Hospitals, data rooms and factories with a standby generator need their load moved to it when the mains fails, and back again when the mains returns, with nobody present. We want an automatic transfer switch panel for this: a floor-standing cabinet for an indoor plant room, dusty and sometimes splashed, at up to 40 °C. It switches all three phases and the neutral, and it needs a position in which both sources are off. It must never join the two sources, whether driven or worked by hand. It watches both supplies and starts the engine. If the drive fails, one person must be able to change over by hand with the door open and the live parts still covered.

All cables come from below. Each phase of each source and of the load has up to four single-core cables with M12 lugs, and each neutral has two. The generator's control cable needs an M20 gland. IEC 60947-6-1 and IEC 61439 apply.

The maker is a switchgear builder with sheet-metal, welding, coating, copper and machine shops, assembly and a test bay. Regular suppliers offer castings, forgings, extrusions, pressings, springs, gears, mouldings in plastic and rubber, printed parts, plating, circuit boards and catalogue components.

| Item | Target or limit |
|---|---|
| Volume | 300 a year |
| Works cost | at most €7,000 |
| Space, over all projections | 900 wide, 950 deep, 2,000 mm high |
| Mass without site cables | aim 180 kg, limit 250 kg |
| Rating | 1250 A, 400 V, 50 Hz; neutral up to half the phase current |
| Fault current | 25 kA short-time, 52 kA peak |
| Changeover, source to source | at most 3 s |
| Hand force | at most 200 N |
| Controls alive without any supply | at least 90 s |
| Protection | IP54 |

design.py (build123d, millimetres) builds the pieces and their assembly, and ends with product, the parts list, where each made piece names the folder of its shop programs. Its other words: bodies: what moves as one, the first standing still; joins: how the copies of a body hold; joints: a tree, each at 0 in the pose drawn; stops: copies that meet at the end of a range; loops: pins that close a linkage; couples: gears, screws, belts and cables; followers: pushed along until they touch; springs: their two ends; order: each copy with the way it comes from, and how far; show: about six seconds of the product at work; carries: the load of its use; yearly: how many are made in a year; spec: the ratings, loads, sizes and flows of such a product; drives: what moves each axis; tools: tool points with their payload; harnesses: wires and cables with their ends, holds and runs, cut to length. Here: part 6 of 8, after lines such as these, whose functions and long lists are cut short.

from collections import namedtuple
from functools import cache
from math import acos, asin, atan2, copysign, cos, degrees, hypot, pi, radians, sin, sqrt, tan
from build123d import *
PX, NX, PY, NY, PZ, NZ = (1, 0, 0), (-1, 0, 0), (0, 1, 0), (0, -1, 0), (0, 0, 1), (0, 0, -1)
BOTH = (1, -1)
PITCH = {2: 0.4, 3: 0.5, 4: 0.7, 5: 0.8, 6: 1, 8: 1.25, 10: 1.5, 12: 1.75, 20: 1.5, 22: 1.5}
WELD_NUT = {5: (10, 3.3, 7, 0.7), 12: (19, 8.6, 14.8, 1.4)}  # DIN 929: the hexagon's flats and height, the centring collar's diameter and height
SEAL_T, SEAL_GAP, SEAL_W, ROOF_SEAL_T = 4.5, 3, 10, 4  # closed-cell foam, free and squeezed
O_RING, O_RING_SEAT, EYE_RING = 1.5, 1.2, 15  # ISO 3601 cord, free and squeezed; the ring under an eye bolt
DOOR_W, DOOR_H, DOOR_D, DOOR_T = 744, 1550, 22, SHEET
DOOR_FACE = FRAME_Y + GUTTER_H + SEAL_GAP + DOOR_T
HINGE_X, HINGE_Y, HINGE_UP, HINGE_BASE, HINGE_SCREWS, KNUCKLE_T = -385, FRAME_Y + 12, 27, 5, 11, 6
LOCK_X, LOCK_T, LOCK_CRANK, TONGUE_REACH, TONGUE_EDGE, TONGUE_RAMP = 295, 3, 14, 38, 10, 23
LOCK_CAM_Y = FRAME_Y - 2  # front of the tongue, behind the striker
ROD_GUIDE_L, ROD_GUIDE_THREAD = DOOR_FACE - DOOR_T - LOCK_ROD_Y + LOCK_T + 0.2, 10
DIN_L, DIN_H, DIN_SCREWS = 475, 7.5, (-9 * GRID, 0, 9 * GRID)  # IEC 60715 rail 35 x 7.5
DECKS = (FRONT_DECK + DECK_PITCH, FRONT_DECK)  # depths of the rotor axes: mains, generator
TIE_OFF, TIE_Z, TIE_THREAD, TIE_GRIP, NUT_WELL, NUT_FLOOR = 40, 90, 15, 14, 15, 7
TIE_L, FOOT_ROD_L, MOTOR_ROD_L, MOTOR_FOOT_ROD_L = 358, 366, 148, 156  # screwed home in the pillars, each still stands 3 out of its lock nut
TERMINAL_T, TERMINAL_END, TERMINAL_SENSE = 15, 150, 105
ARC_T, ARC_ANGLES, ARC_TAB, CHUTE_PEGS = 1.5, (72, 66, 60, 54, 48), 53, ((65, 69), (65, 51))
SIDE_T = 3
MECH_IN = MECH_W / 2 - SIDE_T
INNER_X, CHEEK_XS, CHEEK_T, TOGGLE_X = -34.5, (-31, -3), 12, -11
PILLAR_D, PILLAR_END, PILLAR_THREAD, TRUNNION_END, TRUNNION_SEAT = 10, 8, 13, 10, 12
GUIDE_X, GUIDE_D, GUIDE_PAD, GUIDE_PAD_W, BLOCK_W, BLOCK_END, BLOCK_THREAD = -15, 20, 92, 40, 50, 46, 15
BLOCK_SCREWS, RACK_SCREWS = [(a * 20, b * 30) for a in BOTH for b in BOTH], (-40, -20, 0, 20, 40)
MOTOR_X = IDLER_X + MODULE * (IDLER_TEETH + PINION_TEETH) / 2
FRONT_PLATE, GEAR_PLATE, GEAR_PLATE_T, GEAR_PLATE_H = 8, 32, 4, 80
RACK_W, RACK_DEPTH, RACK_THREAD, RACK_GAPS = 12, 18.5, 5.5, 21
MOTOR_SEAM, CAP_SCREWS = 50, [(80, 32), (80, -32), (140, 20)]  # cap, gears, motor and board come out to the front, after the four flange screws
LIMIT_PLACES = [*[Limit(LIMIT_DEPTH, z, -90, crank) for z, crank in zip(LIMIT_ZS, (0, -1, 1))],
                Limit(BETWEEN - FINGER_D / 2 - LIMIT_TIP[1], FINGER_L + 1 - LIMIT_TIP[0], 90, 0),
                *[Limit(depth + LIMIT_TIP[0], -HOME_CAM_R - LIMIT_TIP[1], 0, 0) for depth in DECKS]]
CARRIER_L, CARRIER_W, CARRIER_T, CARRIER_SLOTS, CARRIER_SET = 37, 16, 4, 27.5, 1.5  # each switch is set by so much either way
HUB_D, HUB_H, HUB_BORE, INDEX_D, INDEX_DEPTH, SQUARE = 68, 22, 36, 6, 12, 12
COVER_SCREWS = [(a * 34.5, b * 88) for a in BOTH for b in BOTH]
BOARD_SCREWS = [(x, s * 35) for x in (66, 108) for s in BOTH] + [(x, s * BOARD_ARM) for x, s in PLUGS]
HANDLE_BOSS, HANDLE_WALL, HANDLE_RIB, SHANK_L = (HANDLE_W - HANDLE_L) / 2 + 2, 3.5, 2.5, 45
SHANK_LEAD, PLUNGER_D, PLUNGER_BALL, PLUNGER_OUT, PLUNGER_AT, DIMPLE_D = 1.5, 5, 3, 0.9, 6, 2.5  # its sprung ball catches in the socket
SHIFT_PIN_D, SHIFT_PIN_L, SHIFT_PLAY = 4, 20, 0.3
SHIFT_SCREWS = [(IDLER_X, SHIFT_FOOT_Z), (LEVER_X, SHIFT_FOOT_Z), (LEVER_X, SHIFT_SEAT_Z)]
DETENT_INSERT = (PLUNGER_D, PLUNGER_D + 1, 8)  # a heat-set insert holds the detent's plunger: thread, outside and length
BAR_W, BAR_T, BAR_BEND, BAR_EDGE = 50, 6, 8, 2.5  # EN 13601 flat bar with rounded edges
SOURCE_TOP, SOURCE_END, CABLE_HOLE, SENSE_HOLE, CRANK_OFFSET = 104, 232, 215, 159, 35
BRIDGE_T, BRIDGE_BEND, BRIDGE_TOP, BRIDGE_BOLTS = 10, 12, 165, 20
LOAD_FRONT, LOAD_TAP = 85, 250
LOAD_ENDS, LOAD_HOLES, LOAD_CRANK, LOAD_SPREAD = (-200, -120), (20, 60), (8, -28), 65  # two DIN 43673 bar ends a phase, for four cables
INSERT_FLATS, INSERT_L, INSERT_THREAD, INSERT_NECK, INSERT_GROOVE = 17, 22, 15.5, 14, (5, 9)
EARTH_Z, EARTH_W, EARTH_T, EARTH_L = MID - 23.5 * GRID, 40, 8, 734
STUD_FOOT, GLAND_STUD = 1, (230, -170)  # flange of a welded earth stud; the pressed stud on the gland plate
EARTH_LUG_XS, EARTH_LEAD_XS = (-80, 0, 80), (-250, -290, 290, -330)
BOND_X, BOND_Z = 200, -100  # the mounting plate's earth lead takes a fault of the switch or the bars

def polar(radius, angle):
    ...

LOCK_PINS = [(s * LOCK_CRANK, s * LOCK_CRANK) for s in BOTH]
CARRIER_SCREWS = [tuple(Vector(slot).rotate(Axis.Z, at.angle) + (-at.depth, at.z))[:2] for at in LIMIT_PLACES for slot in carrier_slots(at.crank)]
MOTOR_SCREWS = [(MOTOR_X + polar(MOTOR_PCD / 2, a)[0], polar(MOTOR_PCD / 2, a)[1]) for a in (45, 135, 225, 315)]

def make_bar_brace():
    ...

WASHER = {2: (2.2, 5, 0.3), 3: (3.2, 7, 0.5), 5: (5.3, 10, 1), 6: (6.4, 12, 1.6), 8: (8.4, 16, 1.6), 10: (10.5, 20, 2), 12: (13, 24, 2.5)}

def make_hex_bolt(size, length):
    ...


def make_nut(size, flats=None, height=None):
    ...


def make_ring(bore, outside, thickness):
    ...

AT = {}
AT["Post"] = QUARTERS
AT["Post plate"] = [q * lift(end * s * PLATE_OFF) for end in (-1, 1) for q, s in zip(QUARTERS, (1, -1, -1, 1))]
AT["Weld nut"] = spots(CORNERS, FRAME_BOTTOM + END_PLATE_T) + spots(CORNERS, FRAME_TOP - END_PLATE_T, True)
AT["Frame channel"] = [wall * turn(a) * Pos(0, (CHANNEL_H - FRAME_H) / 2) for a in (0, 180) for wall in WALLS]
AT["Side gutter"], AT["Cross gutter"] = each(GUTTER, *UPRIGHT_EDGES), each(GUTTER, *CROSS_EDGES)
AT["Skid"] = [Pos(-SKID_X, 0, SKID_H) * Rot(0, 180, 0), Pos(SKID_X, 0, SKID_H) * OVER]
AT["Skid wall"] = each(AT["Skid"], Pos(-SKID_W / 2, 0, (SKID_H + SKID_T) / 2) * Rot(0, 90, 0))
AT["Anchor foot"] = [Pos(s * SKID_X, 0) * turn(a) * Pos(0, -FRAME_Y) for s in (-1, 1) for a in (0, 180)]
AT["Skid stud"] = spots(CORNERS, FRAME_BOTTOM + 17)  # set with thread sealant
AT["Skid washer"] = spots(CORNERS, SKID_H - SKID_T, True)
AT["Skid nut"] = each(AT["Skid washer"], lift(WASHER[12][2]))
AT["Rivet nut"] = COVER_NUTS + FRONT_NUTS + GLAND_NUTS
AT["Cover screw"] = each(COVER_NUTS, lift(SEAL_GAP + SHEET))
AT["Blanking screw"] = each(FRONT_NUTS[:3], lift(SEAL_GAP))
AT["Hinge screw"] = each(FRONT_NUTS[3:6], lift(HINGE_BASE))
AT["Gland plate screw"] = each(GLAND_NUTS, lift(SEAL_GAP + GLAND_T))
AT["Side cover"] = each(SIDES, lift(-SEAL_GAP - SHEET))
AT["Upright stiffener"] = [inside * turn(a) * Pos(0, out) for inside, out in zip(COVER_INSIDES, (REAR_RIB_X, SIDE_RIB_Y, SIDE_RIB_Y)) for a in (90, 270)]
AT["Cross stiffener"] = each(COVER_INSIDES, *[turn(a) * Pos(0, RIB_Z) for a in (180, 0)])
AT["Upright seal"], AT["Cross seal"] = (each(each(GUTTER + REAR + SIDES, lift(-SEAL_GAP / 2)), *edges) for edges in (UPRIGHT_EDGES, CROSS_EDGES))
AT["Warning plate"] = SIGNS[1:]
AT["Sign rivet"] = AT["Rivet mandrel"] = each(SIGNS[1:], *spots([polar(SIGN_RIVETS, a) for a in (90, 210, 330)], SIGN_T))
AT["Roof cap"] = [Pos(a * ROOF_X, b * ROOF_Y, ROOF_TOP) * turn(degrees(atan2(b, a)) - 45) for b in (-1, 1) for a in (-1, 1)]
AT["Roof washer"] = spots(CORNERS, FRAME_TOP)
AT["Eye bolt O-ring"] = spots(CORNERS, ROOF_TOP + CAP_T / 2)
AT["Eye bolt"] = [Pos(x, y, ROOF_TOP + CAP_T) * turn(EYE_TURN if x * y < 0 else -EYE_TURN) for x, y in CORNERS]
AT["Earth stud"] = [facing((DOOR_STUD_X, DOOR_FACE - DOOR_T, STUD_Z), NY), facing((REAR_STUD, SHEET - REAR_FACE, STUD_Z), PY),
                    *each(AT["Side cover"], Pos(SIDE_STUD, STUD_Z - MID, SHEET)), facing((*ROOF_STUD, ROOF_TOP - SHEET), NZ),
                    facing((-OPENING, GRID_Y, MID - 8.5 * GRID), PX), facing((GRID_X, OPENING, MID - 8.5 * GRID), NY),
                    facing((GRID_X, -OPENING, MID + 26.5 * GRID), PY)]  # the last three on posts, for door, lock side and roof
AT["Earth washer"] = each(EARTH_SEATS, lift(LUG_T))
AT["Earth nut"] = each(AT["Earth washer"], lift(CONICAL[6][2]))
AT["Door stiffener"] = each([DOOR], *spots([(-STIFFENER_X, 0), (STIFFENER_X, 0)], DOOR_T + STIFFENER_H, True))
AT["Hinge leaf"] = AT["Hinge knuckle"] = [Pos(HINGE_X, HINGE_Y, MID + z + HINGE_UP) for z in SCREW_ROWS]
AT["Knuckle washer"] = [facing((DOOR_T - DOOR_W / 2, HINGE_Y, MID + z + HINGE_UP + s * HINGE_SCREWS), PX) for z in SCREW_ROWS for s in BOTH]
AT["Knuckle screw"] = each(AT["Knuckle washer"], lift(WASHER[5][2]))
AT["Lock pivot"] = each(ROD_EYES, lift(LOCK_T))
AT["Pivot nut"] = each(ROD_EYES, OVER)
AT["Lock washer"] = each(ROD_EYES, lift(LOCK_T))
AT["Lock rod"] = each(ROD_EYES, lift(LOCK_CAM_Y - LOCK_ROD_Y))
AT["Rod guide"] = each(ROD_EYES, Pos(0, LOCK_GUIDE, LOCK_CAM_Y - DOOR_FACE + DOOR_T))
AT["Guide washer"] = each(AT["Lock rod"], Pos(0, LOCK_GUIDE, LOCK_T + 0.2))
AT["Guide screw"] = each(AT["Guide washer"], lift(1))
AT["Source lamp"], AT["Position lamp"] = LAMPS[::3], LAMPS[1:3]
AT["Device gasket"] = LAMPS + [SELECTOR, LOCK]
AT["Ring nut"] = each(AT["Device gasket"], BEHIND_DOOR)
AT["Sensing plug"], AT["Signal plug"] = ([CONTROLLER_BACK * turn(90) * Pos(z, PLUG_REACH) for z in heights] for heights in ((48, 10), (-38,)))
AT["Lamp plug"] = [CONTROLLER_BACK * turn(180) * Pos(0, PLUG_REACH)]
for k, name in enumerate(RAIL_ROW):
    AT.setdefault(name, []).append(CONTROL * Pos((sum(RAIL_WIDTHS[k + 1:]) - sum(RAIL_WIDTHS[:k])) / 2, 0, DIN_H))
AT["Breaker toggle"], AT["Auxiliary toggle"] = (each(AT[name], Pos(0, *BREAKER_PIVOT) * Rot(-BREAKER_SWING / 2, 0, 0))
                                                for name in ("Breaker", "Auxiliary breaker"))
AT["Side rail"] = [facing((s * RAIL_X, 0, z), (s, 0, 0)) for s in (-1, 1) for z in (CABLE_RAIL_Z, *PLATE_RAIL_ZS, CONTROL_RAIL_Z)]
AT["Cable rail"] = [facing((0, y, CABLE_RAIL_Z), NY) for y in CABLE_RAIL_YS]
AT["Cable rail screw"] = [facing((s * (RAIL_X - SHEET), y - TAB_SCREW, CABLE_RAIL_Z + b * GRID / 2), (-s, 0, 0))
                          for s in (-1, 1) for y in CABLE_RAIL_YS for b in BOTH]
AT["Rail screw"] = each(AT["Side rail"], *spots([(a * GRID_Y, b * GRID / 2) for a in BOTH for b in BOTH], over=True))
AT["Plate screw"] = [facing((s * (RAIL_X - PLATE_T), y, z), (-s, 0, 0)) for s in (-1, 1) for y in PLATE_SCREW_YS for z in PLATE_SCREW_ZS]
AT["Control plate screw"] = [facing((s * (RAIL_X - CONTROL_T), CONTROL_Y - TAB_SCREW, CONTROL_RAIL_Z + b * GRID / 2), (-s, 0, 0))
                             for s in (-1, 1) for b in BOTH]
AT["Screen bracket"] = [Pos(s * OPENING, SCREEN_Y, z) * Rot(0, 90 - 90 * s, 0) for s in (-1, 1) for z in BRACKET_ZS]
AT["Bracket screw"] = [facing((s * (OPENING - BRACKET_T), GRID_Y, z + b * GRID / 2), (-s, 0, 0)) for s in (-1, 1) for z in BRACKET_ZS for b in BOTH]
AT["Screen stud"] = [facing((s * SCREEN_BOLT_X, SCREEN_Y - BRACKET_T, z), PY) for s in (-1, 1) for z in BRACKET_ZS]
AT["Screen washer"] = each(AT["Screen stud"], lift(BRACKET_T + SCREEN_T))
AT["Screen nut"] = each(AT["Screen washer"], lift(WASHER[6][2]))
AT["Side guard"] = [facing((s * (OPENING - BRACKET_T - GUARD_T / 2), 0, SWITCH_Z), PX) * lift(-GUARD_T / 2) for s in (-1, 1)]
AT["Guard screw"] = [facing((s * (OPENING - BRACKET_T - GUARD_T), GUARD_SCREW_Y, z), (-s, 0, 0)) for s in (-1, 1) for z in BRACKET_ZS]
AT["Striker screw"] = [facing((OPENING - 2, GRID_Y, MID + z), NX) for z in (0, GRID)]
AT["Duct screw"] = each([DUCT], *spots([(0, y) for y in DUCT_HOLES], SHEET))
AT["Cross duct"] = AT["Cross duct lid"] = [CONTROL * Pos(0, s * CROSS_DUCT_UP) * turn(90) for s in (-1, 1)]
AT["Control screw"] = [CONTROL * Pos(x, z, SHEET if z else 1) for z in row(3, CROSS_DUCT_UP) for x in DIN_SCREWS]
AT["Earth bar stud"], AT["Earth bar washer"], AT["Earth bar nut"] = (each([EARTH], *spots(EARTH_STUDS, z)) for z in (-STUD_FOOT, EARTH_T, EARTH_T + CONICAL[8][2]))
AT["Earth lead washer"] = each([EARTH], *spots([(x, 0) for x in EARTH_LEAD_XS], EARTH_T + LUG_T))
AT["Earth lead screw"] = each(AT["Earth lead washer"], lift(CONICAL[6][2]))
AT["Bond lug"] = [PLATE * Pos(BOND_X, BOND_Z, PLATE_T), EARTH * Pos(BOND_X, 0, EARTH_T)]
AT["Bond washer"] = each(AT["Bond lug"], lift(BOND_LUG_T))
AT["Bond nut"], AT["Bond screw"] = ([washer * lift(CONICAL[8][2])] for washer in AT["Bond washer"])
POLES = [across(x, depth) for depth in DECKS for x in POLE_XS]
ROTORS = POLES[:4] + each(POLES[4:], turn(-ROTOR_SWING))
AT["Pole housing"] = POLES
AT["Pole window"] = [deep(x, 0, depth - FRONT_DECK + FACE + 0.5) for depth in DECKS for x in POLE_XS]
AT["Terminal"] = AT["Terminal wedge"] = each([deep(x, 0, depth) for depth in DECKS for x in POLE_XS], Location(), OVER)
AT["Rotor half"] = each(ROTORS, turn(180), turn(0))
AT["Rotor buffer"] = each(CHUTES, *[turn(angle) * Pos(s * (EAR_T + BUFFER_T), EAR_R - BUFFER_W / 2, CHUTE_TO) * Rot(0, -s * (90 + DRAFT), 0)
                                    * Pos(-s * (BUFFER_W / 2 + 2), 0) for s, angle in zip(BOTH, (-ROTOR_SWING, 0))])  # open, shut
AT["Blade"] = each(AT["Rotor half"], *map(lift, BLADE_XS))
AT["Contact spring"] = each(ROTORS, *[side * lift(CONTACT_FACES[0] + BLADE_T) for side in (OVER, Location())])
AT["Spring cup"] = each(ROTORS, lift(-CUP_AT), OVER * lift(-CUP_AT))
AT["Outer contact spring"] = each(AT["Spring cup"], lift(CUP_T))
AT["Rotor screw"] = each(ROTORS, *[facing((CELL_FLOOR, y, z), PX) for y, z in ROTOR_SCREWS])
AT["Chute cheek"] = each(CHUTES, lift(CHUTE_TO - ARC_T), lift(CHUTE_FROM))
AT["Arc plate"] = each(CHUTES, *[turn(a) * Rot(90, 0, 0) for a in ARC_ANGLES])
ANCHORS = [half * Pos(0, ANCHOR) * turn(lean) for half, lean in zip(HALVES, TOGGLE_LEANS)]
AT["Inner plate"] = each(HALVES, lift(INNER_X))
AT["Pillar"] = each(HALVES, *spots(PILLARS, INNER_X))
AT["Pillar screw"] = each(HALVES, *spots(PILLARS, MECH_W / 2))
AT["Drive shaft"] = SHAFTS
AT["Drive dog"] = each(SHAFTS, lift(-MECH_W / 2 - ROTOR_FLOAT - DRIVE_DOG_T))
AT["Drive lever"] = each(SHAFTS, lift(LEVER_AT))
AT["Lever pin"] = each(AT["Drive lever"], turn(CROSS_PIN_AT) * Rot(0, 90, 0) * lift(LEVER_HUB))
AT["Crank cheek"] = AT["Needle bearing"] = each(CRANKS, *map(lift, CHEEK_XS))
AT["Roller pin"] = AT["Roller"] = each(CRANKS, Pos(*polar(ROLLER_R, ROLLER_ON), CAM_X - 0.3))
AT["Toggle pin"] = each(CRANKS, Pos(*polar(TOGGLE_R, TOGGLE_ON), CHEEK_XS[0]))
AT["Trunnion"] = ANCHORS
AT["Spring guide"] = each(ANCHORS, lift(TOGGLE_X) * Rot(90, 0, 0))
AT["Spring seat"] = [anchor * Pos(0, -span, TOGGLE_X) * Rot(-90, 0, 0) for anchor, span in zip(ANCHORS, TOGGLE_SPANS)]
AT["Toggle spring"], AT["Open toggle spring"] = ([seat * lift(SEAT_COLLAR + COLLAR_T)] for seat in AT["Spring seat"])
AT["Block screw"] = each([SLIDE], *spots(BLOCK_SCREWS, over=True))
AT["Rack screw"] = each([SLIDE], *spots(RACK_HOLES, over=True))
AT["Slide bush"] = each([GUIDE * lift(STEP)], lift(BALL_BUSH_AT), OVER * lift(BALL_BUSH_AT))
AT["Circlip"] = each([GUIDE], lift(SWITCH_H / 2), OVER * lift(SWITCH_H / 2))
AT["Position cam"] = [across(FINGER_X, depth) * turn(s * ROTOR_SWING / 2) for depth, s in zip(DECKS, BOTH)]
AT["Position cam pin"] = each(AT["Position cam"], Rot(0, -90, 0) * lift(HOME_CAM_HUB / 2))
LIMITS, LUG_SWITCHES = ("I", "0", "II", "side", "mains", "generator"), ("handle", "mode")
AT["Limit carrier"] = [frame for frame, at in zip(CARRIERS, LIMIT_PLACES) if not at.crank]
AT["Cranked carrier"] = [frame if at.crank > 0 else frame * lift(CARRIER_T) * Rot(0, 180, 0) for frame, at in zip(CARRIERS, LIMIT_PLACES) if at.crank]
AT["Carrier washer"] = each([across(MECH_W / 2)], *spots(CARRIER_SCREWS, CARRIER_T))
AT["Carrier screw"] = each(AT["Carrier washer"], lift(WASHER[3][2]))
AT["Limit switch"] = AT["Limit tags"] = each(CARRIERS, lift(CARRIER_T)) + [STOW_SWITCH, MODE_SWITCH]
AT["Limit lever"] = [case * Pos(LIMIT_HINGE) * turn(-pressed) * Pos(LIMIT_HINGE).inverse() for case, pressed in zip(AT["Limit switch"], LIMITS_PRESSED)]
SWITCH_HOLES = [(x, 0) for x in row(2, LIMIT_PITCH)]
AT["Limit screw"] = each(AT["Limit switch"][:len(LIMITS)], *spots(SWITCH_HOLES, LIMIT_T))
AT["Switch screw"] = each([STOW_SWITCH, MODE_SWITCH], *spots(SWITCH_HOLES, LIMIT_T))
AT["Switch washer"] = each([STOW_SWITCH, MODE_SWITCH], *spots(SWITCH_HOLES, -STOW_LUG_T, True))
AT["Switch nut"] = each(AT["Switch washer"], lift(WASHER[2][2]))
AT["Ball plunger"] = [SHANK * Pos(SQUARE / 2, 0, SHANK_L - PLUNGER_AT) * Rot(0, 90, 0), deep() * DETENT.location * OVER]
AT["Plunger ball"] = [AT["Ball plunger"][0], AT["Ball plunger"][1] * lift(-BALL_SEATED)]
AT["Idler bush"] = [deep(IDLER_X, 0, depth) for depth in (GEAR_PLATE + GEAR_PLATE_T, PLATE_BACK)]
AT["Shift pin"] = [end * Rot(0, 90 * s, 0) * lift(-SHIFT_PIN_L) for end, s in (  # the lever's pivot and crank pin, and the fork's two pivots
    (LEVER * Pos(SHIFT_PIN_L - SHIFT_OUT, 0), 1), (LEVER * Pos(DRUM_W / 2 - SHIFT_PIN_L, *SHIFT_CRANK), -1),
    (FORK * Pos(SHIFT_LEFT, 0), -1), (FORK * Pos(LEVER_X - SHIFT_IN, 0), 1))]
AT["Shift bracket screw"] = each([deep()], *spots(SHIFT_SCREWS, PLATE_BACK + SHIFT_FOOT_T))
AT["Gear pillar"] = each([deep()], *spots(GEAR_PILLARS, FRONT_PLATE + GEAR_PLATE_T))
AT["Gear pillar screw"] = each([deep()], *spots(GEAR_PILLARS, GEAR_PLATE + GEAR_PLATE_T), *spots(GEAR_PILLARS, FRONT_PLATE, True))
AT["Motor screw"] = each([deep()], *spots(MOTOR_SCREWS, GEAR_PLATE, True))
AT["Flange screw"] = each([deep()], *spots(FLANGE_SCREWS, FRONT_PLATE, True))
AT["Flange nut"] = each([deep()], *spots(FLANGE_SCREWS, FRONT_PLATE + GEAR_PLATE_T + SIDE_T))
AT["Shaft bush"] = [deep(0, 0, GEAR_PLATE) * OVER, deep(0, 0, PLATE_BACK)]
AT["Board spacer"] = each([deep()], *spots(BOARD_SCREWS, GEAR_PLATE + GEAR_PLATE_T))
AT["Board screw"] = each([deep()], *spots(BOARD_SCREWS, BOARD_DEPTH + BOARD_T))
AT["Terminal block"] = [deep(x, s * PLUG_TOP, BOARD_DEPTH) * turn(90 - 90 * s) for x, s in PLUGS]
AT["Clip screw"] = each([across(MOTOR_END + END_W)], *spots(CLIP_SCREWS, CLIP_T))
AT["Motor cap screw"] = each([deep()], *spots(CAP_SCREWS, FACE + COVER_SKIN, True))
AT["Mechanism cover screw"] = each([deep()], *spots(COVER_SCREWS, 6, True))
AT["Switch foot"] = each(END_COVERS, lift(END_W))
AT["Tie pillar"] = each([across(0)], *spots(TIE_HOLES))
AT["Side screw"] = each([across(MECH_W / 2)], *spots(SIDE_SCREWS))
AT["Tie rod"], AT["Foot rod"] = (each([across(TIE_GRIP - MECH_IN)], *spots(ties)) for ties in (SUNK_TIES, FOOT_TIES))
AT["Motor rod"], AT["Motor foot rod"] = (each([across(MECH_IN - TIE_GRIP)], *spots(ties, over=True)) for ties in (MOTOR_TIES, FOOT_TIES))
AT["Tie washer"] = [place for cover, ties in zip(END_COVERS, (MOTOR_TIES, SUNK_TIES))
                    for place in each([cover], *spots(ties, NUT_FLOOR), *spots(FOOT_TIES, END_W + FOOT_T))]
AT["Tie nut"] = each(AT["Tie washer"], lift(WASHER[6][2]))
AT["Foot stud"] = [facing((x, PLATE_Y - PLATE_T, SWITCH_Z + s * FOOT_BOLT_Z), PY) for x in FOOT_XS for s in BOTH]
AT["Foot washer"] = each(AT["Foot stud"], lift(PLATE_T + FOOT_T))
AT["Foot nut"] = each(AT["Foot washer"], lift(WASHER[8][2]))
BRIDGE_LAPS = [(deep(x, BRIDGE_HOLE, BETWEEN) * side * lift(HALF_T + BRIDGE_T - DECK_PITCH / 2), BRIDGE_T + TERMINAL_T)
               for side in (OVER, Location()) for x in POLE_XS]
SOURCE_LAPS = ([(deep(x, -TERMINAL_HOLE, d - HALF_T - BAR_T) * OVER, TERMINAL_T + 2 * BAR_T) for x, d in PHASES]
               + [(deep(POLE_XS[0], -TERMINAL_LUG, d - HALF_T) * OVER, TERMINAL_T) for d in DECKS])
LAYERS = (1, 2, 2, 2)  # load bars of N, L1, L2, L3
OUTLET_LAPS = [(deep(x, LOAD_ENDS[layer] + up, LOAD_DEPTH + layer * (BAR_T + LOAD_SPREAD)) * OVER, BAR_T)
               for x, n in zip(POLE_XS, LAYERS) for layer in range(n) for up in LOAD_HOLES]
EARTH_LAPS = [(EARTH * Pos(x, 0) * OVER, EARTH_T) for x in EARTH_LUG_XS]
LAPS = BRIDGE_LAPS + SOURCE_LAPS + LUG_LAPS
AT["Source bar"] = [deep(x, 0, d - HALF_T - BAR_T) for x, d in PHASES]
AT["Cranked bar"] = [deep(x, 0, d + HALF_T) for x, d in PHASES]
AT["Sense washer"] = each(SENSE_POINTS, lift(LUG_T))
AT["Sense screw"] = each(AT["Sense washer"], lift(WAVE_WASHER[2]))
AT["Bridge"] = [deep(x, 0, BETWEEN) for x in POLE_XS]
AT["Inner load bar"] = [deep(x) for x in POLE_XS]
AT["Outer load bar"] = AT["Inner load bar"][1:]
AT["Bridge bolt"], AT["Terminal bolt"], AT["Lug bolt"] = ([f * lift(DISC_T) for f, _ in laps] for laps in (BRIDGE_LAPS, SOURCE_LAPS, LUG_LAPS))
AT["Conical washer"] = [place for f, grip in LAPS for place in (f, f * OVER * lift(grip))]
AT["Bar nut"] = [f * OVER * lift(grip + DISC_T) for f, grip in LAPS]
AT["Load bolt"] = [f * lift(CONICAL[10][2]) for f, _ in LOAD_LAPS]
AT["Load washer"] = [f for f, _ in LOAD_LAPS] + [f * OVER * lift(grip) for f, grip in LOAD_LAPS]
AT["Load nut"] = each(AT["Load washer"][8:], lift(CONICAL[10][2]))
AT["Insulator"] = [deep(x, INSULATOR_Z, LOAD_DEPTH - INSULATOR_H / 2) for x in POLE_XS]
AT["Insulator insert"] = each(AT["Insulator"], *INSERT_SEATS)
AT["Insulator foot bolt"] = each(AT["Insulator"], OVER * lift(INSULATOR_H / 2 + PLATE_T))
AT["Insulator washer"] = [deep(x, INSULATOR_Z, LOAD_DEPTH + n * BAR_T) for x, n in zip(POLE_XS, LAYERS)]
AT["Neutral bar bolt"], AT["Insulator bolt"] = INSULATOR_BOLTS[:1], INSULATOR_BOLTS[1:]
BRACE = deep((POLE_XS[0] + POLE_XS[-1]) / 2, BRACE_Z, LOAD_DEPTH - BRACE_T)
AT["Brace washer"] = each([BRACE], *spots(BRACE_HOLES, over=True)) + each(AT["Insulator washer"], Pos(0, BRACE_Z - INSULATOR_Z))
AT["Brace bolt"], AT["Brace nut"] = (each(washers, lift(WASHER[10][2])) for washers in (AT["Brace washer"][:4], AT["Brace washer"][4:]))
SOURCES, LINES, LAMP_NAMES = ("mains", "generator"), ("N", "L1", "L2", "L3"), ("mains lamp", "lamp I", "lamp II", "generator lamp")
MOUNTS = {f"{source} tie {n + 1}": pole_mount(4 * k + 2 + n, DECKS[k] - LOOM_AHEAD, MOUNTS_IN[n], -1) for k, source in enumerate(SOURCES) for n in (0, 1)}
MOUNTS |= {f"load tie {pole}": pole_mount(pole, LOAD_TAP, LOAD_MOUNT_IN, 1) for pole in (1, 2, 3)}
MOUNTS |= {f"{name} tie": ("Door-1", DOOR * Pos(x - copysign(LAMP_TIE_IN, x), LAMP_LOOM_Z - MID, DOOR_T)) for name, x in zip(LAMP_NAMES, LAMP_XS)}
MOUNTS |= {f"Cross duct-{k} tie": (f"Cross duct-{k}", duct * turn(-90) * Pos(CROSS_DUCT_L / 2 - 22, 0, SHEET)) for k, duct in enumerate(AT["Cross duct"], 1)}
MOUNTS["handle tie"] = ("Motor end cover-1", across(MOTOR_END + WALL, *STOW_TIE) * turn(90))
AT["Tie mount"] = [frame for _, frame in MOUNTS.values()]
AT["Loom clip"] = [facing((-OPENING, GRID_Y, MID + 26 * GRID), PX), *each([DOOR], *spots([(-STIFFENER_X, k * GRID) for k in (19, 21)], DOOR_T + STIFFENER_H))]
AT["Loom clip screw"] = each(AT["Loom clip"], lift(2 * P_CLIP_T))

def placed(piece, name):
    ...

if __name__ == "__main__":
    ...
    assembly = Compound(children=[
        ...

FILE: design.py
        *placed(make_hex_bolt(10, 20), "Neutral bar bolt"),  # Neutral bar bolt
        BRACE * make_bar_brace(),  # Bar brace-1
        *placed(make_hex_bolt(10, 40), "Brace bolt"),  # Brace bolt
        *placed(make_ring(*WASHER[10]), "Brace washer"),  # Brace washer
        *placed(make_nut(10), "Brace nut"),  # Brace nut
    ])


# ==== The product

GREY, TEAL, YELLOW, FOAM, PLUG_GREEN = "#bdbab4 paint", "#0b3c4a paint", "#efc400 plastic", "black rubber", "#5fae6e plastic"
ZINC, BLACK, SILVER, CASING, DEVICE = "zinc steel", "blackened steel", "silver", "#7f8384 plastic", "light grey plastic"
GLAND_UNIT = "cable gland M20 x 1.5 with sealing pin, cable 6 to 12 mm, spanner 24, nylon, IP68"
HINGE_UNIT = "enclosure hinge, 180 degrees, screwed, zinc die-cast"
LOCK_UNIT = "quarter-turn T-handle lock with key cylinder and detent, M22, 8 mm square"
CONTROLLER_UNIT = "transfer switch controller 144 x 144 with gasket, clamp frame and screw terminals, 24 V 5 W, senses 2 x 400 V"
BREAKER_UNIT, AUXILIARY_UNIT = (f"circuit breaker {poles}-pole C6 400 V 25 kA, two wires a terminal" for poles in (4, 2))
SELECTOR_UNIT = "one-piece selector switch 22 mm, 3 positions, maintained, 2 NO, 3 A"
DUCT_UNIT, CROSS_DUCT_UNIT = "slotted wiring duct 60 x 40 with lid", "slotted wiring duct 40 x 60 with lid"
LIMIT_UNIT = "subminiature microswitch with lever, roller, 20 x 10, 5 A, solder"
MOTOR_UNIT = "planetary gear motor 56 mm, 24 V, 18 rpm, 24 N m"
PLUNGER_UNIT = "ball plunger M5 x 12, slot, steel, 6 to 12 N"
RIVET_UNIT = "sealed blind rivet ISO 15973 3.2 x 8, closed end, dome, aluminium, grip 2 to 3.5"


def made(material, finish, **more):
    return {"material": material, "finish": finish, **more}


def bought(name, material, finish, grams, **more):
    return {"bought": name, "material": material, "finish": finish, "grams": grams, **more}


def tapped(size, places, start, end, plane=Plane.XY, male=False):
    return [{"male": male, "d": size, "pitch": PITCH[size], "from": list(plane.from_local_coords((*at, start))),
             "to": list(plane.from_local_coords((*at, end)))} for at in places]


PIECES = {
    "Floor": made("steel DC01", TEAL),
    "Post": made("steel DC01", GREY),
    "Post plate": made("mild steel S235", GREY),
    "Weld nut": bought("weld nut DIN929 M12", "mild steel S235", "steel", 14, threads=tapped(12, [(0, 0)], -WELD_NUT[12][3], WELD_NUT[12][1])),
    "Frame channel": made("steel DC01", GREY),
    "Side gutter": made("mild steel S235", GREY),
    "Cross gutter": made("mild steel S235", GREY),
    "Rivet nut": bought("blind rivet nut M6, closed end, 3 mm spacer head, steel", "zinc steel", ZINC, 7, set=True,
                        threads=tapped(6, [(0, 0)], SEAL_GAP, -14)),
    "Skid": made("mild steel S235", TEAL),
    "Skid wall": made("mild steel S235", TEAL),
    "Anchor foot": made("mild steel S235", TEAL),
    "Skid stud": {"bought": "ROD M12x45"},
    "Skid washer": {"bought": "ISO7089 M12"},
    "Skid nut": {"bought": "ISO4032 M12"},
    "Gland plate": made("aluminium 5052-H32", "aluminium"),
    "Gland seal": made("foam", FOAM),
    "Gland plate screw": {"bought": "ISO7045 M6x16"},
    "Cable gland": bought(GLAND_UNIT, "PA6", "grey plastic", 10, threads=tapped(20, [(0, 0)], 0, -10, male=True)),
    "Gland O-ring": {"bought": f"ORING 20x{O_RING}"},
    "Gland nut": bought("gland lock nut M20 x 1.5, nylon", "PA6", "grey plastic", 2, threads=tapped(20, [(0, 0)], 0, 6)),
    "Gland plug": bought(GLAND_UNIT, "PA6", "red plastic", 1.5),
    "Rear cover": made("steel DC01", GREY),
    "Side cover": made("steel DC01", GREY),
    "Upright stiffener": made("steel DC01", GREY),
    "Cross stiffener": made("steel DC01", GREY),
    "Upright seal": made("foam", FOAM),
    "Cross seal": made("foam", FOAM),
    "Cover screw": {"bought": "ISO7045 M6x16"},
    "Warning label": made("PET", YELLOW),
    "Warning plate": made("ABS", YELLOW),
    "Sign rivet": bought(RIVET_UNIT, "aluminium AlMg3.5", "aluminium", 0.25, set=True),
    "Rivet mandrel": bought(RIVET_UNIT, "mild steel", ZINC, 0.1, set=True),
    "Earth stud": bought("earthing weld stud M6 x 16, flange 14, steel 4.8, copper plated", "mild steel S235", "copper", 4,
                         threads=tapped(6, [(0, 0)], STUD_FOOT, 16, male=True)),
    "Gland plate stud": {"bought": "STUD M6x16"},
    "Earth washer": bought("conical washer DIN6796 M6", "spring steel", ZINC, 1.4),
    "Earth nut": {"bought": "ISO4032 M6"},
    "Roof": made("steel DC01", TEAL),
    "Roof seal": made("foam", FOAM),
    "Roof cap": made("ASA", "#24505c plastic"),
    "Roof washer": {"bought": "ISO7089 M12"},
    "Eye bolt O-ring": {"bought": f"ORING {EYE_RING}x{O_RING}"},
    "Eye bolt": bought("eye bolt DIN580 M12, 340 kg, steel C15E, zinc-plated", "forged steel C15E", ZINC, 163,
                       threads=tapped(12, [(0, 0)], 0, -20.5, male=True)),
    "Door": made("steel DC01", GREY),
    "Door stiffener": made("steel DC01", GREY),
    "Hinge leaf": bought(HINGE_UNIT, "zinc", "black paint", 68),
    "Hinge knuckle": bought(HINGE_UNIT, "zinc", "black paint", 26, threads=tapped(5, [(0, s * HINGE_SCREWS) for s in BOTH], 13, 13 - KNUCKLE_T, Plane.YZ)),
    "Hinge screw": {"bought": "ISO7045 M6x16"},
    "Blanking screw": {"bought": "ISO7045 M6x16"},
    "Knuckle washer": {"bought": "ISO7089 M5"},
    "Knuckle screw": {"bought": "ISO7380 M5x8"},
    "Lock housing": bought(LOCK_UNIT, "zinc", "black paint", 58, threads=tapped(22, [(0, 0)], 0, -20, male=True)),
    "Lock handle": bought(LOCK_UNIT, "zinc", "black paint", 120,
                          threads=tapped(5, [(0, 0)], LOCK_CAM_Y - DOOR_FACE - LOCK_T + 0.2, LOCK_CAM_Y - DOOR_FACE + 10)),
    "Lock cam": made("structural steel S355", ZINC, threads=tapped(5, LOCK_PINS, LOCK_T, 0)),
    "Cam washer": bought("large washer ISO7093 M5", "zinc steel", ZINC, 1.5),
    "Cam screw": {"bought": "ISO7380 M5x10"},
    "Lock rod": made("structural steel S355", ZINC),
    "Lock washer": {"bought": "ISO7089 M8"},
    "Lock pivot": bought("slotted pan screw with shoulder DIN923 M5 x 5", "zinc steel", ZINC, 4.5, threads=tapped(5, [(0, 0)], 0, -7, male=True)),
    "Pivot nut": {"bought": "ISO4035 M5"},
    "Rod guide": made("mild steel S235", GREY, threads=tapped(4, [(0, 0)], ROD_GUIDE_L, ROD_GUIDE_L - ROD_GUIDE_THREAD)),
    "Guide washer": bought("large washer ISO7093 M4", "zinc steel", ZINC, 0.8),
    "Guide screw": {"bought": "ISO7045 M4x8"},
    "Striker": made("steel DC01", ZINC),
    "Striker screw": {"bought": "TAPPING 5.5x13"},
    "Controller": bought(CONTROLLER_UNIT, "PC V0 with boards", "black plastic", 600),
    "Controller gasket": bought(CONTROLLER_UNIT, "foam", FOAM, 0.4),
    "Controller clamp": bought(CONTROLLER_UNIT, "PA6", "black plastic", 30),
    "Sensing plug": bought(CONTROLLER_UNIT, "PA6", PLUG_GREEN, 8),
    "Signal plug": bought(CONTROLLER_UNIT, "PA6", PLUG_GREEN, 15),
    "Lamp plug": bought(CONTROLLER_UNIT, "PA6", PLUG_GREEN, 18),
    "Source lamp": bought("signal lamp 22 mm, LED, 24 V AC/DC, white, screw terminals", "PA6", "white plastic", 18,
                          threads=tapped(22, [(0, 0)], 0, -27, male=True)),
    "Position lamp": bought("signal lamp 22 mm, LED, 24 V AC/DC, green, screw terminals", "PA6", "green plastic", 18,
                            threads=tapped(22, [(0, 0)], 0, -27, male=True)),
    "Selector body": bought(SELECTOR_UNIT, "PA6", "black plastic", 20, threads=tapped(22, [(0, 0)], -DOOR_T, -27, male=True)),
    "Selector knob": bought(SELECTOR_UNIT, "PA6", "black plastic", 7),
    "Device gasket": bought("panel gasket 22 x 28 x 1.5, closed-cell foam", "foam", FOAM, 0.06),
    "Ring nut": bought("panel nut M22 x 1.5", "zinc", ZINC, 8, threads=tapped(22, [(0, 0)], 0, 5)),
    "Side rail": made("galvanised steel DX51D", ZINC),
    "Rail screw": {"bought": "TAPPING 5.5x13"},
    "Cable rail": made("galvanised steel DX51D", ZINC),
    "Cable rail screw": {"bought": "TAPPING 5.5x13"},
    "Mounting plate": made("galvanised steel DX51D", ZINC),
    "Plate screw": {"bought": "TAPPING 5.5x13"},
    "Control plate": made("galvanised steel DX51D", ZINC),
    "Control plate screw": {"bought": "TAPPING 5.5x13"},
    "DIN rail": bought(f"DIN rail 35 x 7.5, slotted, {DIN_L} long", "zinc steel", ZINC, 160),
    "Control screw": {"bought": "TAPPING 4.2x9.5"},
    "Breaker": bought(BREAKER_UNIT, "PA6-GF30 V0", DEVICE, 430),
    "Breaker toggle": bought(BREAKER_UNIT, "PA6-GF30 V0", "black plastic", 12),
    "Auxiliary breaker": bought(AUXILIARY_UNIT, "PA6-GF30 V0", DEVICE, 215),
    "Auxiliary toggle": bought(AUXILIARY_UNIT, "PA6-GF30 V0", "black plastic", 6),
    "Supply relay": bought("supply changeover relay 230 V 9 A with voltage monitor, two inputs, leaves the first below 190 V", "PA6-GF30 V0", DEVICE, 180),
    "Power supply": bought("DIN rail power supply 85 to 264 V, 24 V 5 A with constant-current limit, 120 W, plastic case, doubled output terminals",
                           "PA6-GF30 V0", DEVICE, 432),
    "Buffer module": bought("DIN rail capacitor buffer 24 V 1 A, 1 kJ, decoupled output with doubled terminal", "PA6-GF30 V0", DEVICE, 480),
    "Rail terminal": bought("feed-through screw terminal for DIN rail, 4 mm2, 32 A, 800 V", "PA6-GF30 V0", DEVICE, 8.7),
    "Earth terminal": bought("rail earth terminal 4 mm2, bonded to its rail", "PA6-GF30 V0", "#9bbf30 plastic", 20),
    "End stop": bought("rail end clamp 8 mm", "PA6", DEVICE, 8),
    "Duct": bought(DUCT_UNIT, "PVC", DEVICE, 206),
    "Duct lid": bought(DUCT_UNIT, "PVC", DEVICE, 121),
    "Duct screw": {"bought": "TAPPING 5.5x13"},
    "Cross duct": bought(CROSS_DUCT_UNIT, "PVC", DEVICE, 135),
    "Cross duct lid": bought(CROSS_DUCT_UNIT, "PVC", DEVICE, 60),
    "Loom clip": bought("nylon P-clip 16 mm, 12 wide, M6, black", "PA6", "black plastic", 1.7),
    "Loom clip screw": {"bought": "TAPPING 5.5x13"},
    "Screen bracket": made("galvanised steel DX51D", ZINC),
    "Bracket screw": {"bought": "TAPPING 5.5x13"},
    "Screen stud": {"bought": "STUD M6x16"},
    "Screen": made("PC", "clear"),
    "Screen washer": {"bought": "ISO7089 M6"},
    "Screen nut": {"bought": "ISO7040 M6"},
    "Side guard": made("PC", "clear"),
    "Guard screw": {"bought": "TAPPING 4.2x9.5"},
    "Earth bar": made("copper ETP", "copper", threads=tapped(6, [(x, 0) for x in EARTH_LEAD_XS], EARTH_T, 0) + tapped(8, [(BOND_X, 0)], EARTH_T, 0)),
    "Earth bar stud": bought("earthing weld stud M8 x 20, flange 18, steel 4.8, copper plated", "mild steel S235", "copper", 9,
                             threads=tapped(8, [(0, 0)], STUD_FOOT, 20, male=True)),
    "Earth bar washer": bought("conical washer DIN6796 M8", "spring steel", ZINC, 3.1),
    "Earth bar nut": {"bought": "ISO4032 M8"},
    "Earth lead washer": bought("conical washer DIN6796 M6", "spring steel", ZINC, 1.4),
    "Earth lead screw": {"bought": "ISO4017 M6x10"},
    "Bond stud": {"bought": "STUD M8x20"},
    "Bond lug": bought("tubular cable lug 50 mm2, M8, tinned copper", "copper ETP", "tin", 30),
    "Bond washer": bought("conical washer DIN6796 M8", "spring steel", ZINC, 3.1),
    "Bond nut": {"bought": "ISO4032 M8"},
    "Bond screw": {"bought": "ISO4017 M8x16"},
    "Pole housing": made("BMC", CASING),
    "Pole window": made("PC", "clear"),
    "Terminal": made("copper ETP", SILVER, threads=tapped(4, [(0, TERMINAL_SENSE)], TERMINAL_T / 2, -TERMINAL_T / 2)),
    "Terminal wedge": made("BMC", CASING),
    "Rotor half": made("BMC", "#5d5654 plastic"),
    "Rotor buffer": made("rubber FKM", "black rubber"),
    "Blade": made("copper ETP", SILVER),
    "Contact spring": made("spring steel", "steel"),
    "Outer contact spring": made("spring steel", "steel"),
    "Spring cup": made("PBT-GF30 V0", "white plastic"),
    "Rotor screw": {"bought": "TAPPING 2.9x25"},
    "Chute cheek": made("vulcanised fibre", "#8a3b2c plastic"),
    "Arc plate": made("steel DC01", ZINC),
    "Pole side plate": made("mild steel S235", ZINC),
    "Motor side plate": made("mild steel S235", ZINC, threads=tapped(3, CARRIER_SCREWS, SIDE_T, 0)),
    "Mechanism frame": made("BMC", CASING),
    "Inner plate": made("mild steel S235", ZINC),
    "Pillar": made("free-cutting steel 11SMnPb30", BLACK, threads=tapped(6, [(0, 0)], MECH_IN - INNER_X, MECH_IN - INNER_X - PILLAR_THREAD)),
    "Pillar screw": {"bought": "ISO7380 M6x12"},
    "Tie pillar": made("free-cutting steel 11SMnPb30", BLACK,
                       threads=[thread for s in BOTH for thread in tapped(6, [(0, 0)], s * MECH_IN, s * (MECH_IN - TIE_THREAD))]),
    "Side screw": {"bought": "ISO7380 M6x12"},
    "Drive shaft": made("case-hardening steel 16MnCr5", "steel"),
    "Drive dog": made("wear steel 450 HB", BLACK),
    "Drive lever": made("alloy steel 42CrMo4", BLACK),
    "Lever pin": bought("slotted spring pin ISO 8752 5 x 28, heavy duty, 17.54 kN", "spring steel", BLACK, 2.7),
    "Position cam": made("mild steel S235", BLACK),
    "Position cam pin": bought("slotted spring pin ISO 8752 3 x 20, heavy duty, 6.32 kN", "spring steel", BLACK, 0.66),
    "Crank cheek": made("alloy steel 42CrMo4", BLACK),
    "Needle bearing": bought("drawn cup needle bearing HK1612, 16 x 22 x 12", "bearing steel 100Cr6", "steel", 12),
    "Roller pin": bought("hardened dowel pin 8 m6 x 60, steel, ISO 8734", "hardened steel, 60 HRC", "steel", 23.6),
    "Toggle pin": bought("hardened dowel pin 8 m6 x 40, steel, ISO 8734", "hardened steel, 60 HRC", "steel", 15.7),
    "Roller": made("bearing steel 100Cr6", "steel"),
    "Spring guide": made("alloy steel 42CrMo4", BLACK),
    "Toggle spring": made("spring steel", "steel"),
    "Open toggle spring": made("spring steel", "steel"),
    "Spring seat": made("alloy steel 42CrMo4", BLACK),
    "Trunnion": made("alloy steel 42CrMo4", BLACK),
    "Cam plate": made("wear steel 450 HB", BLACK),
    "Rack": made("alloy steel 42CrMo4", BLACK, threads=tapped(4, [(0, y) for y in RACK_SCREWS], 0, RACK_THREAD)),
    "Rack screw": {"bought": "ISO10642 M4x8"},
    "Slide block": made("aluminium 6061-T6", "aluminium", threads=tapped(5, BLOCK_SCREWS, 0, BLOCK_THREAD)),
    "Block screw": {"bought": "ISO10642 M5x16"},
    "Slide bush": bought("self-aligning linear ball bushing 20 x 32 x 45, 4 kN", "bearing steel 100Cr6 in a POM cage", "black plastic", 66),
    "Slide pad": made("phosphor bronze", "bronze"),
    "Trip pin": made("free-cutting steel 11SMnPb30", BLACK),
    "Trip finger": made("free-cutting steel 11SMnPb30", BLACK),
    "Guide rod": made("hardened shaft steel", "steel"),
    "Circlip": bought("shaft circlip DIN 471 20 x 1.2, groove 19 x 1.3", "spring steel", BLACK, 1.3, flexible=True),
    "Limit switch": bought(LIMIT_UNIT, "pbt", "black plastic", 1.3),
    "Limit tags": bought(LIMIT_UNIT, "brass", SILVER, 0.3),
    "Limit lever": bought(LIMIT_UNIT, "stainless steel 301", "stainless steel", 0.25),
    "Limit carrier": made("mild steel S235", BLACK, threads=tapped(2, SWITCH_HOLES, CARRIER_T, 0)),
    "Cranked carrier": made("mild steel S235", BLACK, threads=tapped(2, SWITCH_HOLES, CARRIER_T, 0)),
    "Carrier washer": {"bought": "ISO7089 M3"},
    "Carrier screw": {"bought": "ISO4762 M3x8"},
    "Limit screw": {"bought": "ISO4762 M2x10"},
    "Switch screw": {"bought": "ISO4762 M2x14"},
    "Switch washer": {"bought": "ISO7089 M2"},
    "Switch nut": {"bought": "ISO4032 M2"},
    "Front plate": made("mild steel S235", BLACK, threads=tapped(4, COVER_SCREWS + CAP_SCREWS + SHIFT_SCREWS, 0, GEAR_PLATE_T)),
    "Flange screw": {"bought": "ISO10642 M5x12"},
    "Flange nut": bought("weld nut DIN929 M5", "mild steel S235", "steel", 1.7, threads=tapped(5, [(0, 0)], -WELD_NUT[5][3], WELD_NUT[5][1])),
    "Gear plate": made("mild steel S235", BLACK, threads=tapped(3, BOARD_SCREWS, GEAR_PLATE_T, 0)),
    "Gear pillar": made("free-cutting steel 11SMnPb30", BLACK, threads=tapped(5, [(0, 0)], 0, 20)),
    "Gear pillar screw": {"bought": "ISO10642 M5x12"},
    "Shaft bush": bought("flanged plain bush 12 x 14 x 9, flange 20, plastic", "filled pa6 with solid lubricant", "dark grey plastic", 0.8),
    "Main shaft": made("alloy steel 42CrMo4", ZINC),
    "Main gear": made("alloy steel 42CrMo4", BLACK),
    "Gear pin": bought("slotted spring pin ISO 8752 5 x 24, heavy duty, 17.54 kN", "spring steel", BLACK, 2.3),
    "Idler gear": made("alloy steel 42CrMo4", BLACK),
    "Idler bush": made("phosphor bronze", "bronze"),
    "Pinion": made("alloy steel 42CrMo4", BLACK),
    "Pinion bush": bought("flanged composite bush 15 x 17 x 9, flange 23", "mild steel strip with sintered bronze and PTFE lining", "tin-plated steel", 4.8),
    "Gearmotor": bought(MOTOR_UNIT, "zinc steel", ZINC, 1050),
    "Gearbox": bought(MOTOR_UNIT, "steel and zinc", "steel", 950, threads=tapped(5, [(x - MOTOR_X, y) for x, y in MOTOR_SCREWS], 0, -10)),
    "Gearmotor shaft": bought(MOTOR_UNIT, "steel C45", "steel", 35),
    "Motor screw": {"bought": "ISO10642 M5x12"},
    "Shift bracket": made("PA12", "white plastic"),
    "Detent insert": {"bought": f"INSERT M{PLUNGER_D}x{DETENT_INSERT[2]}"},
    "Shift bracket screw": {"bought": "ISO4762 M4x12"},
    "Mode lever": made("PA12", "white plastic"),
    "Shift fork": made("PA12", "white plastic"),
    "Shift pin": bought(f"grooved pin ISO 8741 {SHIFT_PIN_D} x {SHIFT_PIN_L}, half-length reverse taper", "free-cutting steel 11SMnPb30", ZINC, 2),
    "Motor board": made("FR4", "green plastic"),
    "Board spacer": bought("hexagon standoff M3 x 10, male-female, 5.5 across flats, brass", "brass", "brass", 2,
                           threads=tapped(3, [(0, 0)], 10, 3) + tapped(3, [(0, 0)], 0, -4, male=True)),
    "Board screw": {"bought": "ISO7045 M3x6"},
    "Terminal block": bought("pluggable terminal block with header, 6 poles, pcb 5.08 mm, 2.5 mm2, 300 V, 12 A", "PA6", PLUG_GREEN, 12),
    "Mechanism cover": made("BMC", CASING),
    "Mechanism cover screw": {"bought": "ISO4762 M4x6"},
    "Service lid": made("PC-ABS V0", CASING),
    "Motor housing": made("BMC", CASING),
    "Motor cap": made("BMC", CASING),
    "Motor cap screw": {"bought": "ISO7380 M4x6"},
    "Motor fascia": made("ABS V0", "#38383a plastic"),
    "Motor end cover": made("SMC", CASING),
    "End cover": made("SMC", CASING),
    "Switch foot": made("mild steel S235", ZINC),
    "Tie rod": {"bought": f"ROD M6x{TIE_L}"},
    "Foot rod": {"bought": f"ROD M6x{FOOT_ROD_L}"},
    "Motor rod": {"bought": f"ROD M6x{MOTOR_ROD_L}"},
    "Motor foot rod": {"bought": f"ROD M6x{MOTOR_FOOT_ROD_L}"},
    "Tie washer": {"bought": "ISO7089 M6"},
    "Tie nut": {"bought": "ISO7040 M6"},
    "Foot stud": {"bought": "STUD M8x20"},
    "Foot washer": {"bought": "ISO7089 M8"},
    "Foot nut": {"bought": "ISO7040 M8"},
    "Handle clip": made("PA12", "black plastic"),
    "Clip screw": {"bought": "TAPPING 4.2x13"},
    "Handle": made("PA6-GF30", "black plastic"),
    "Handle shank": made("steel C45", ZINC, threads=tapped(PLUNGER_D, [(0, SHANK_L - PLUNGER_AT)], SQUARE / 2, -SQUARE / 2, Plane.YZ)),
    "Ball plunger": bought(PLUNGER_UNIT, "free-cutting steel 11SMnPb30", BLACK, 1.2, threads=tapped(PLUNGER_D, [(0, 0)], -SQUARE, 0, male=True)),
    "Plunger ball": bought(PLUNGER_UNIT, "bearing steel 100Cr6", "steel", 0.1),
    "Source bar": made("copper ETP", "copper", threads=tapped(4, [(0, -SENSE_HOLE)], 0, BAR_T)),
    "Cranked bar": made("copper ETP", "copper"),
    "Sense washer": {"bought": "DIN137 M4"},
    "Sense screw": {"bought": "ISO7045 M4x6"},
    "Tie mount": bought("self-adhesive cable tie mount 19 x 19", "PA6", "white plastic", 0.8),
    "Bridge": made("copper ETP", "tin"),
    "Inner load bar": made("copper ETP", "copper", threads=tapped(4, [(0, LOAD_TAP)], -BRIDGE_TOP - BAR_T, -BRIDGE_TOP, Plane.XZ)),
    "Outer load bar": made("copper ETP", "copper", threads=tapped(4, [(0, LOAD_TAP)], -BRIDGE_TOP - 2 * BAR_T, -BRIDGE_TOP - BAR_T, Plane.XZ)),
    "Bridge bolt": {"bought": "ISO4017 M12x50"},
    "Terminal bolt": {"bought": "ISO4017 M12x50"},
    "Lug bolt": {"bought": "ISO4017 M12x40"},
    "Conical washer": bought("conical washer DIN6796 M12", "spring steel", ZINC, 12),
    "Bar nut": {"bought": "ISO4032 M12"},
    "Load bolt": {"bought": "ISO4017 M10x40"},
    "Load washer": bought("conical washer DIN6796 M10", "spring steel", ZINC, 6.5),
    "Load nut": {"bought": "ISO4032 M10"},
    "Insulator": made("BMC", "red plastic"),
    "Insulator insert": made("brass C360", "brass", threads=tapped(10, [(0, 0)], 0, INSERT_THREAD)),
    "Insulator foot bolt": {"bought": "ISO4017 M10x16"},
    "Insulator washer": {"bought": "ISO7089 M10"},
    "Insulator bolt": {"bought": "ISO4017 M10x25"},
    "Neutral bar bolt": {"bought": "ISO4017 M10x20"},
    "Bar brace": made("GPO-3 laminate", "#a5352b plastic"),
    "Brace bolt": {"bought": "ISO4017 M10x40"},
    "Brace washer": {"bought": "ISO7089 M10"},
    "Brace nut": {"bought": "ISO4032 M10"},
}
PIECES = {name: entry if "bought" in entry else {"folder": name.lower().replace(" ", "_"), **entry} for name, entry in PIECES.items()}

def copies(name, first=1, last=None):
    return [f"{name}-{k}" for k in range(first, (last or len(AT[name])) + 1)]


def share(name, k, among):
    """The copies that belong to the k-th of so many like units."""
    count = len(AT[name]) // among
    return copies(name, k * count + 1, (k + 1) * count)


def ones(*names):
    return [f"{name}-1" for name in names]


def seals_on(panel):
    k = PANELS.index(panel)
    return share("Upright seal", k, len(PANELS)), share("Cross seal", k, len(PANELS))


def inside_of(cover):
    """Its stiffeners and seals."""
    k = COVERS.index(cover)
    return share("Upright stiffener", k, len(COVERS)), share("Cross stiffener", k, len(COVERS)), *seals_on(cover)


def mounts_on(piece):
    return [copy for copy, (host, _) in zip(copies("Tie mount"), MOUNTS.values()) if host.startswith(piece + "-")]


def point(frame, *at):
    return [round(v, 3) for v in (frame * Pos(*at)).position]


def way(frame, along=PZ):
    return [round(v, 5) for v in (frame * Pos(*along)).position - frame.position]


def put(what, source=None, travel=40):
    step = {"put": [what] if isinstance(what, str) else what}
    return {**step, "from": list(source), "travel": travel} if source else step


def led(what, *moves):
    """A step with its whole way, from its place outward."""
    return {**put(what), "path": [list(move) for move in moves]}


def axial(what, travel=30, sign=1):
    """Steps that bring copies in along their own z, those of one direction together."""
    steps = {}
    for copy in copies(what) if isinstance(what, str) else what:
        name, _, k = copy.rpartition("-")
        steps.setdefault(tuple(way(AT[name][int(k) - 1], (0, 0, sign))), []).append(copy)
    return [put(group, source, travel) for source, group in steps.items()]


def aside(name, steps, source, travel):
    return [{"group": name, "steps": steps}, put("@" + name, source, travel)]


def joined(kind, firsts, seconds):
    """Each of the first copies with its share of the second."""
    count = max(len(firsts), len(seconds))
    return [[firsts[k * len(firsts) // count], seconds[k * len(seconds) // count], kind] for k in range(count)]


def hinge(name, on, moves, at, axis, span=None, **more):
    return {"name": name, "type": "hinge", "on": on, "moves": moves, "at": at, "axis": list(axis), **({"range": span} if span else {}), **more}


COVERS = ones("Rear cover") + copies("Side cover")
PANELS, TOGGLE_SPRINGS = ones("Door") + COVERS, ones("Toggle spring", "Open toggle spring")
LAP_BOLTS = copies("Bridge bolt") + copies("Terminal bolt") + copies("Lug bolt")


def bolt_laps(*numbers):
    """Washers, bolt and nut of the M12 laps with these places in LAPS."""
    washers = [copies("Conical washer")[2 * k + side] for k in numbers for side in (0, 1)]
    return axial(washers, 5) + axial([LAP_BOLTS[k] for k in numbers], 62) + axial([copies("Bar nut")[k] for k in numbers], 32)


def pole_steps(k):
    halves, cheeks, plates = share("Rotor half", k, 8), share("Chute cheek", k, 8), share("Arc plate", k, 8)
    side, count = way(ROTORS[k], PX), len(ARC_ANGLES)
    cupped = [step for cup, spring, mouth in zip(share("Spring cup", k, 8), share("Outer contact spring", k, 8), (PX, NX))
              for step in aside(f"{cup} with its spring", [put(cup), put(spring, mouth, 10)], side, 25)]
    rotor = [put(halves[0]), *[put(share("Blade", 2 * k + n, 16), side, 20) for n in (0, 1)], put(share("Contact spring", k, 8), side, 25), *cupped,
             put(halves[1], side, 20), put(share("Rotor screw", k, 8), side)]
    steps = [put(share("Pole housing", k, 8)), put(share("Pole window", k, 8), PY, 10), put(share("Rotor buffer", k, 8), NX, 85)]
    chutes = [(f"arc chute {2 * k + end + 1}", [put(cheeks[2 * end]), put(plates[end * count:(end + 1) * count], NX, 10), put(cheeks[2 * end + 1], NX, 10)])
              for end in (0, 1)]
    top, bottom = share("Terminal", k, 8)
    if k < 4:  # a shut rotor goes in with the terminals between its blades, an open one with the chutes round them
        steps += aside(*chutes[0], NX, 85) + aside(*chutes[1], NX, 85) + aside(f"rotor {k + 1}", rotor + [put(top, PZ, 25), put(bottom, NZ, 25)], NX, 85)
    else:
        rotor += [step for chute, s in zip(chutes, BOTH) for step in aside(*chute, way(POLES[k], polar(s, ARC_ANGLES[2])), 30)]
        steps += aside(f"rotor {k + 1}", rotor, NX, 85) + [put([top, bottom], NX, 70)]
    return aside(f"pole {k + 1}", steps + [put(share("Terminal wedge", k, 8), NX, 25)], NX, 350)


def toggle_steps(k):
    of = lambda name: share(name, k, 2)
    along = way(ANCHORS[k], NY)
    inner, outer = ([put(cheek), put(bearing, NX, 15)] for cheek, bearing in zip(of("Crank cheek"), of("Needle bearing")))
    # a clamp over both collars holds the strut short until the pillars are screwed on
    strut = [put(of("Trunnion")), put(of("Spring guide"), NX), put(TOGGLE_SPRINGS[k], along, 60), put(of("Spring seat"), along, 60)]
    steps = [put(of("Drive shaft")), put(of("Drive lever"), PX), *axial(of("Lever pin"), 35),
             *aside(f"{SOURCES[k]} outer cheek", outer + [put(of("Roller pin") + of("Toggle pin"), NX)], NX, 70),
             *aside(f"{SOURCES[k]} strut", strut, NX, 95), *aside(f"{SOURCES[k]} inner cheek", inner, NX, 35),
             *aside(f"{SOURCES[k]} inner plate", [put(of("Inner plate")), put(of("Pillar"), PX, 10)], NX, 90)]
    return aside(f"{SOURCES[k]} toggle", steps, NX, 40) + axial(of("Pillar screw"), 15) + [put(of("Roller"), NX, 15)]


def microswitch(name):
    return [f"Limit {part}-{(LIMITS + LUG_SWITCHES).index(name) + 1}" for part in ("switch", "tags", "lever")]


def limit_steps():
    plain, cranked, steps = iter(copies("Limit carrier")), iter(copies("Cranked carrier")), []
    for k, (name, at) in enumerate(zip(LIMITS, LIMIT_PLACES)):
        unit = [put(next(cranked if at.crank else plain)), put(microswitch(name), PX, 15), put(share("Limit screw", k, len(LIMITS)), PX, 15)]
        steps += aside(f"limit switch {name}", unit, PX, 20)
    return steps + axial("Carrier washer", 10) + axial("Carrier screw", 15)


def lug_switch_steps(name, source):
    screws, washers, nuts = (share(f"Switch {part}", LUG_SWITCHES.index(name), 2) for part in ("screw", "washer", "nut"))
    return [put(microswitch(name), source, 25), *axial(screws, 15), *axial(washers, 10), *axial(nuts, 10)]


def plunger_step(number):
    return put([f"Ball plunger-{number}", f"Plunger ball-{number}"], way(AT["Ball plunger"][number - 1], NZ), 15)


def source_steps(deck):
    """The bars of one deck, each with its cable bolt, and the neutral's bolt."""
    lugs, steps = len(BRIDGE_LAPS + SOURCE_LAPS), []
    for k in range(3 * deck, 3 * deck + 3):
        steps += aside(f"cranked bar {k + 1}", [put(f"Cranked bar-{k + 1}"), *bolt_laps(lugs + 6 + k)], NZ, 140)
        steps += aside(f"source bar {k + 1}", [put(f"Source bar-{k + 1}"), *bolt_laps(lugs + k),
                                               *[put(f"Sense {part}-{k + 1}", PY, 10) for part in ("washer", "screw")]], NZ, 140)
    return steps + bolt_laps(*[len(BRIDGE_LAPS) + 3 * deck + k for k in range(3)], lugs - len(DECKS) + deck)


def load_steps(pole):
    """The load bars of one pole, each with the bolts for its lugs."""
    first = len(LAPS) - len(OUTLET_LAPS + EARTH_LAPS) + len(LOAD_HOLES) * sum(LAYERS[:pole])
    outer = aside(f"outer load bar {pole}", [put(f"Outer load bar-{pole}"), *bolt_laps(first + 2, first + 3)], NY, 40) if pole else []
    return aside(f"load bar {pole + 1}", [put(f"Inner load bar-{pole + 1}"), *bolt_laps(first, first + 1), *outer], NY, 280)


def stud_and_seals(stud, seals, inward):
    return [put(what, inward) for what in (*[f"Earth {part}-{stud}" for part in ("stud", "washer", "nut")], *seals)]


SLIDE_STEPS = [put("Slide block-1"), *axial("Slide bush", 20), put("Trip pin-1", PX, 20), put("Cam plate-1", NX, 10), *axial("Block screw", 20),
               put("Rack-1", PX, 15), *axial("Rack screw", 12)]
CLUTCH_STEPS = [put("Shift bracket-1"), put("Detent insert-1", way(AT["Ball plunger"][1], NZ), 15), put("Mode lever-1", PY), put("Shift fork-1", NY, 30),
                *axial("Shift pin", 22), plunger_step(2), *lug_switch_steps("mode", NX), put("Idler gear-1", PZ, 20)]
FRONT_PLATE_STEPS = [put("Front plate-1"), put(["Shaft bush-2", "Idler bush-2", "Pinion bush-1"], NY, 12), *aside("clutch", CLUTCH_STEPS, NY, 40),
                     *axial("Shift bracket screw", 35)]
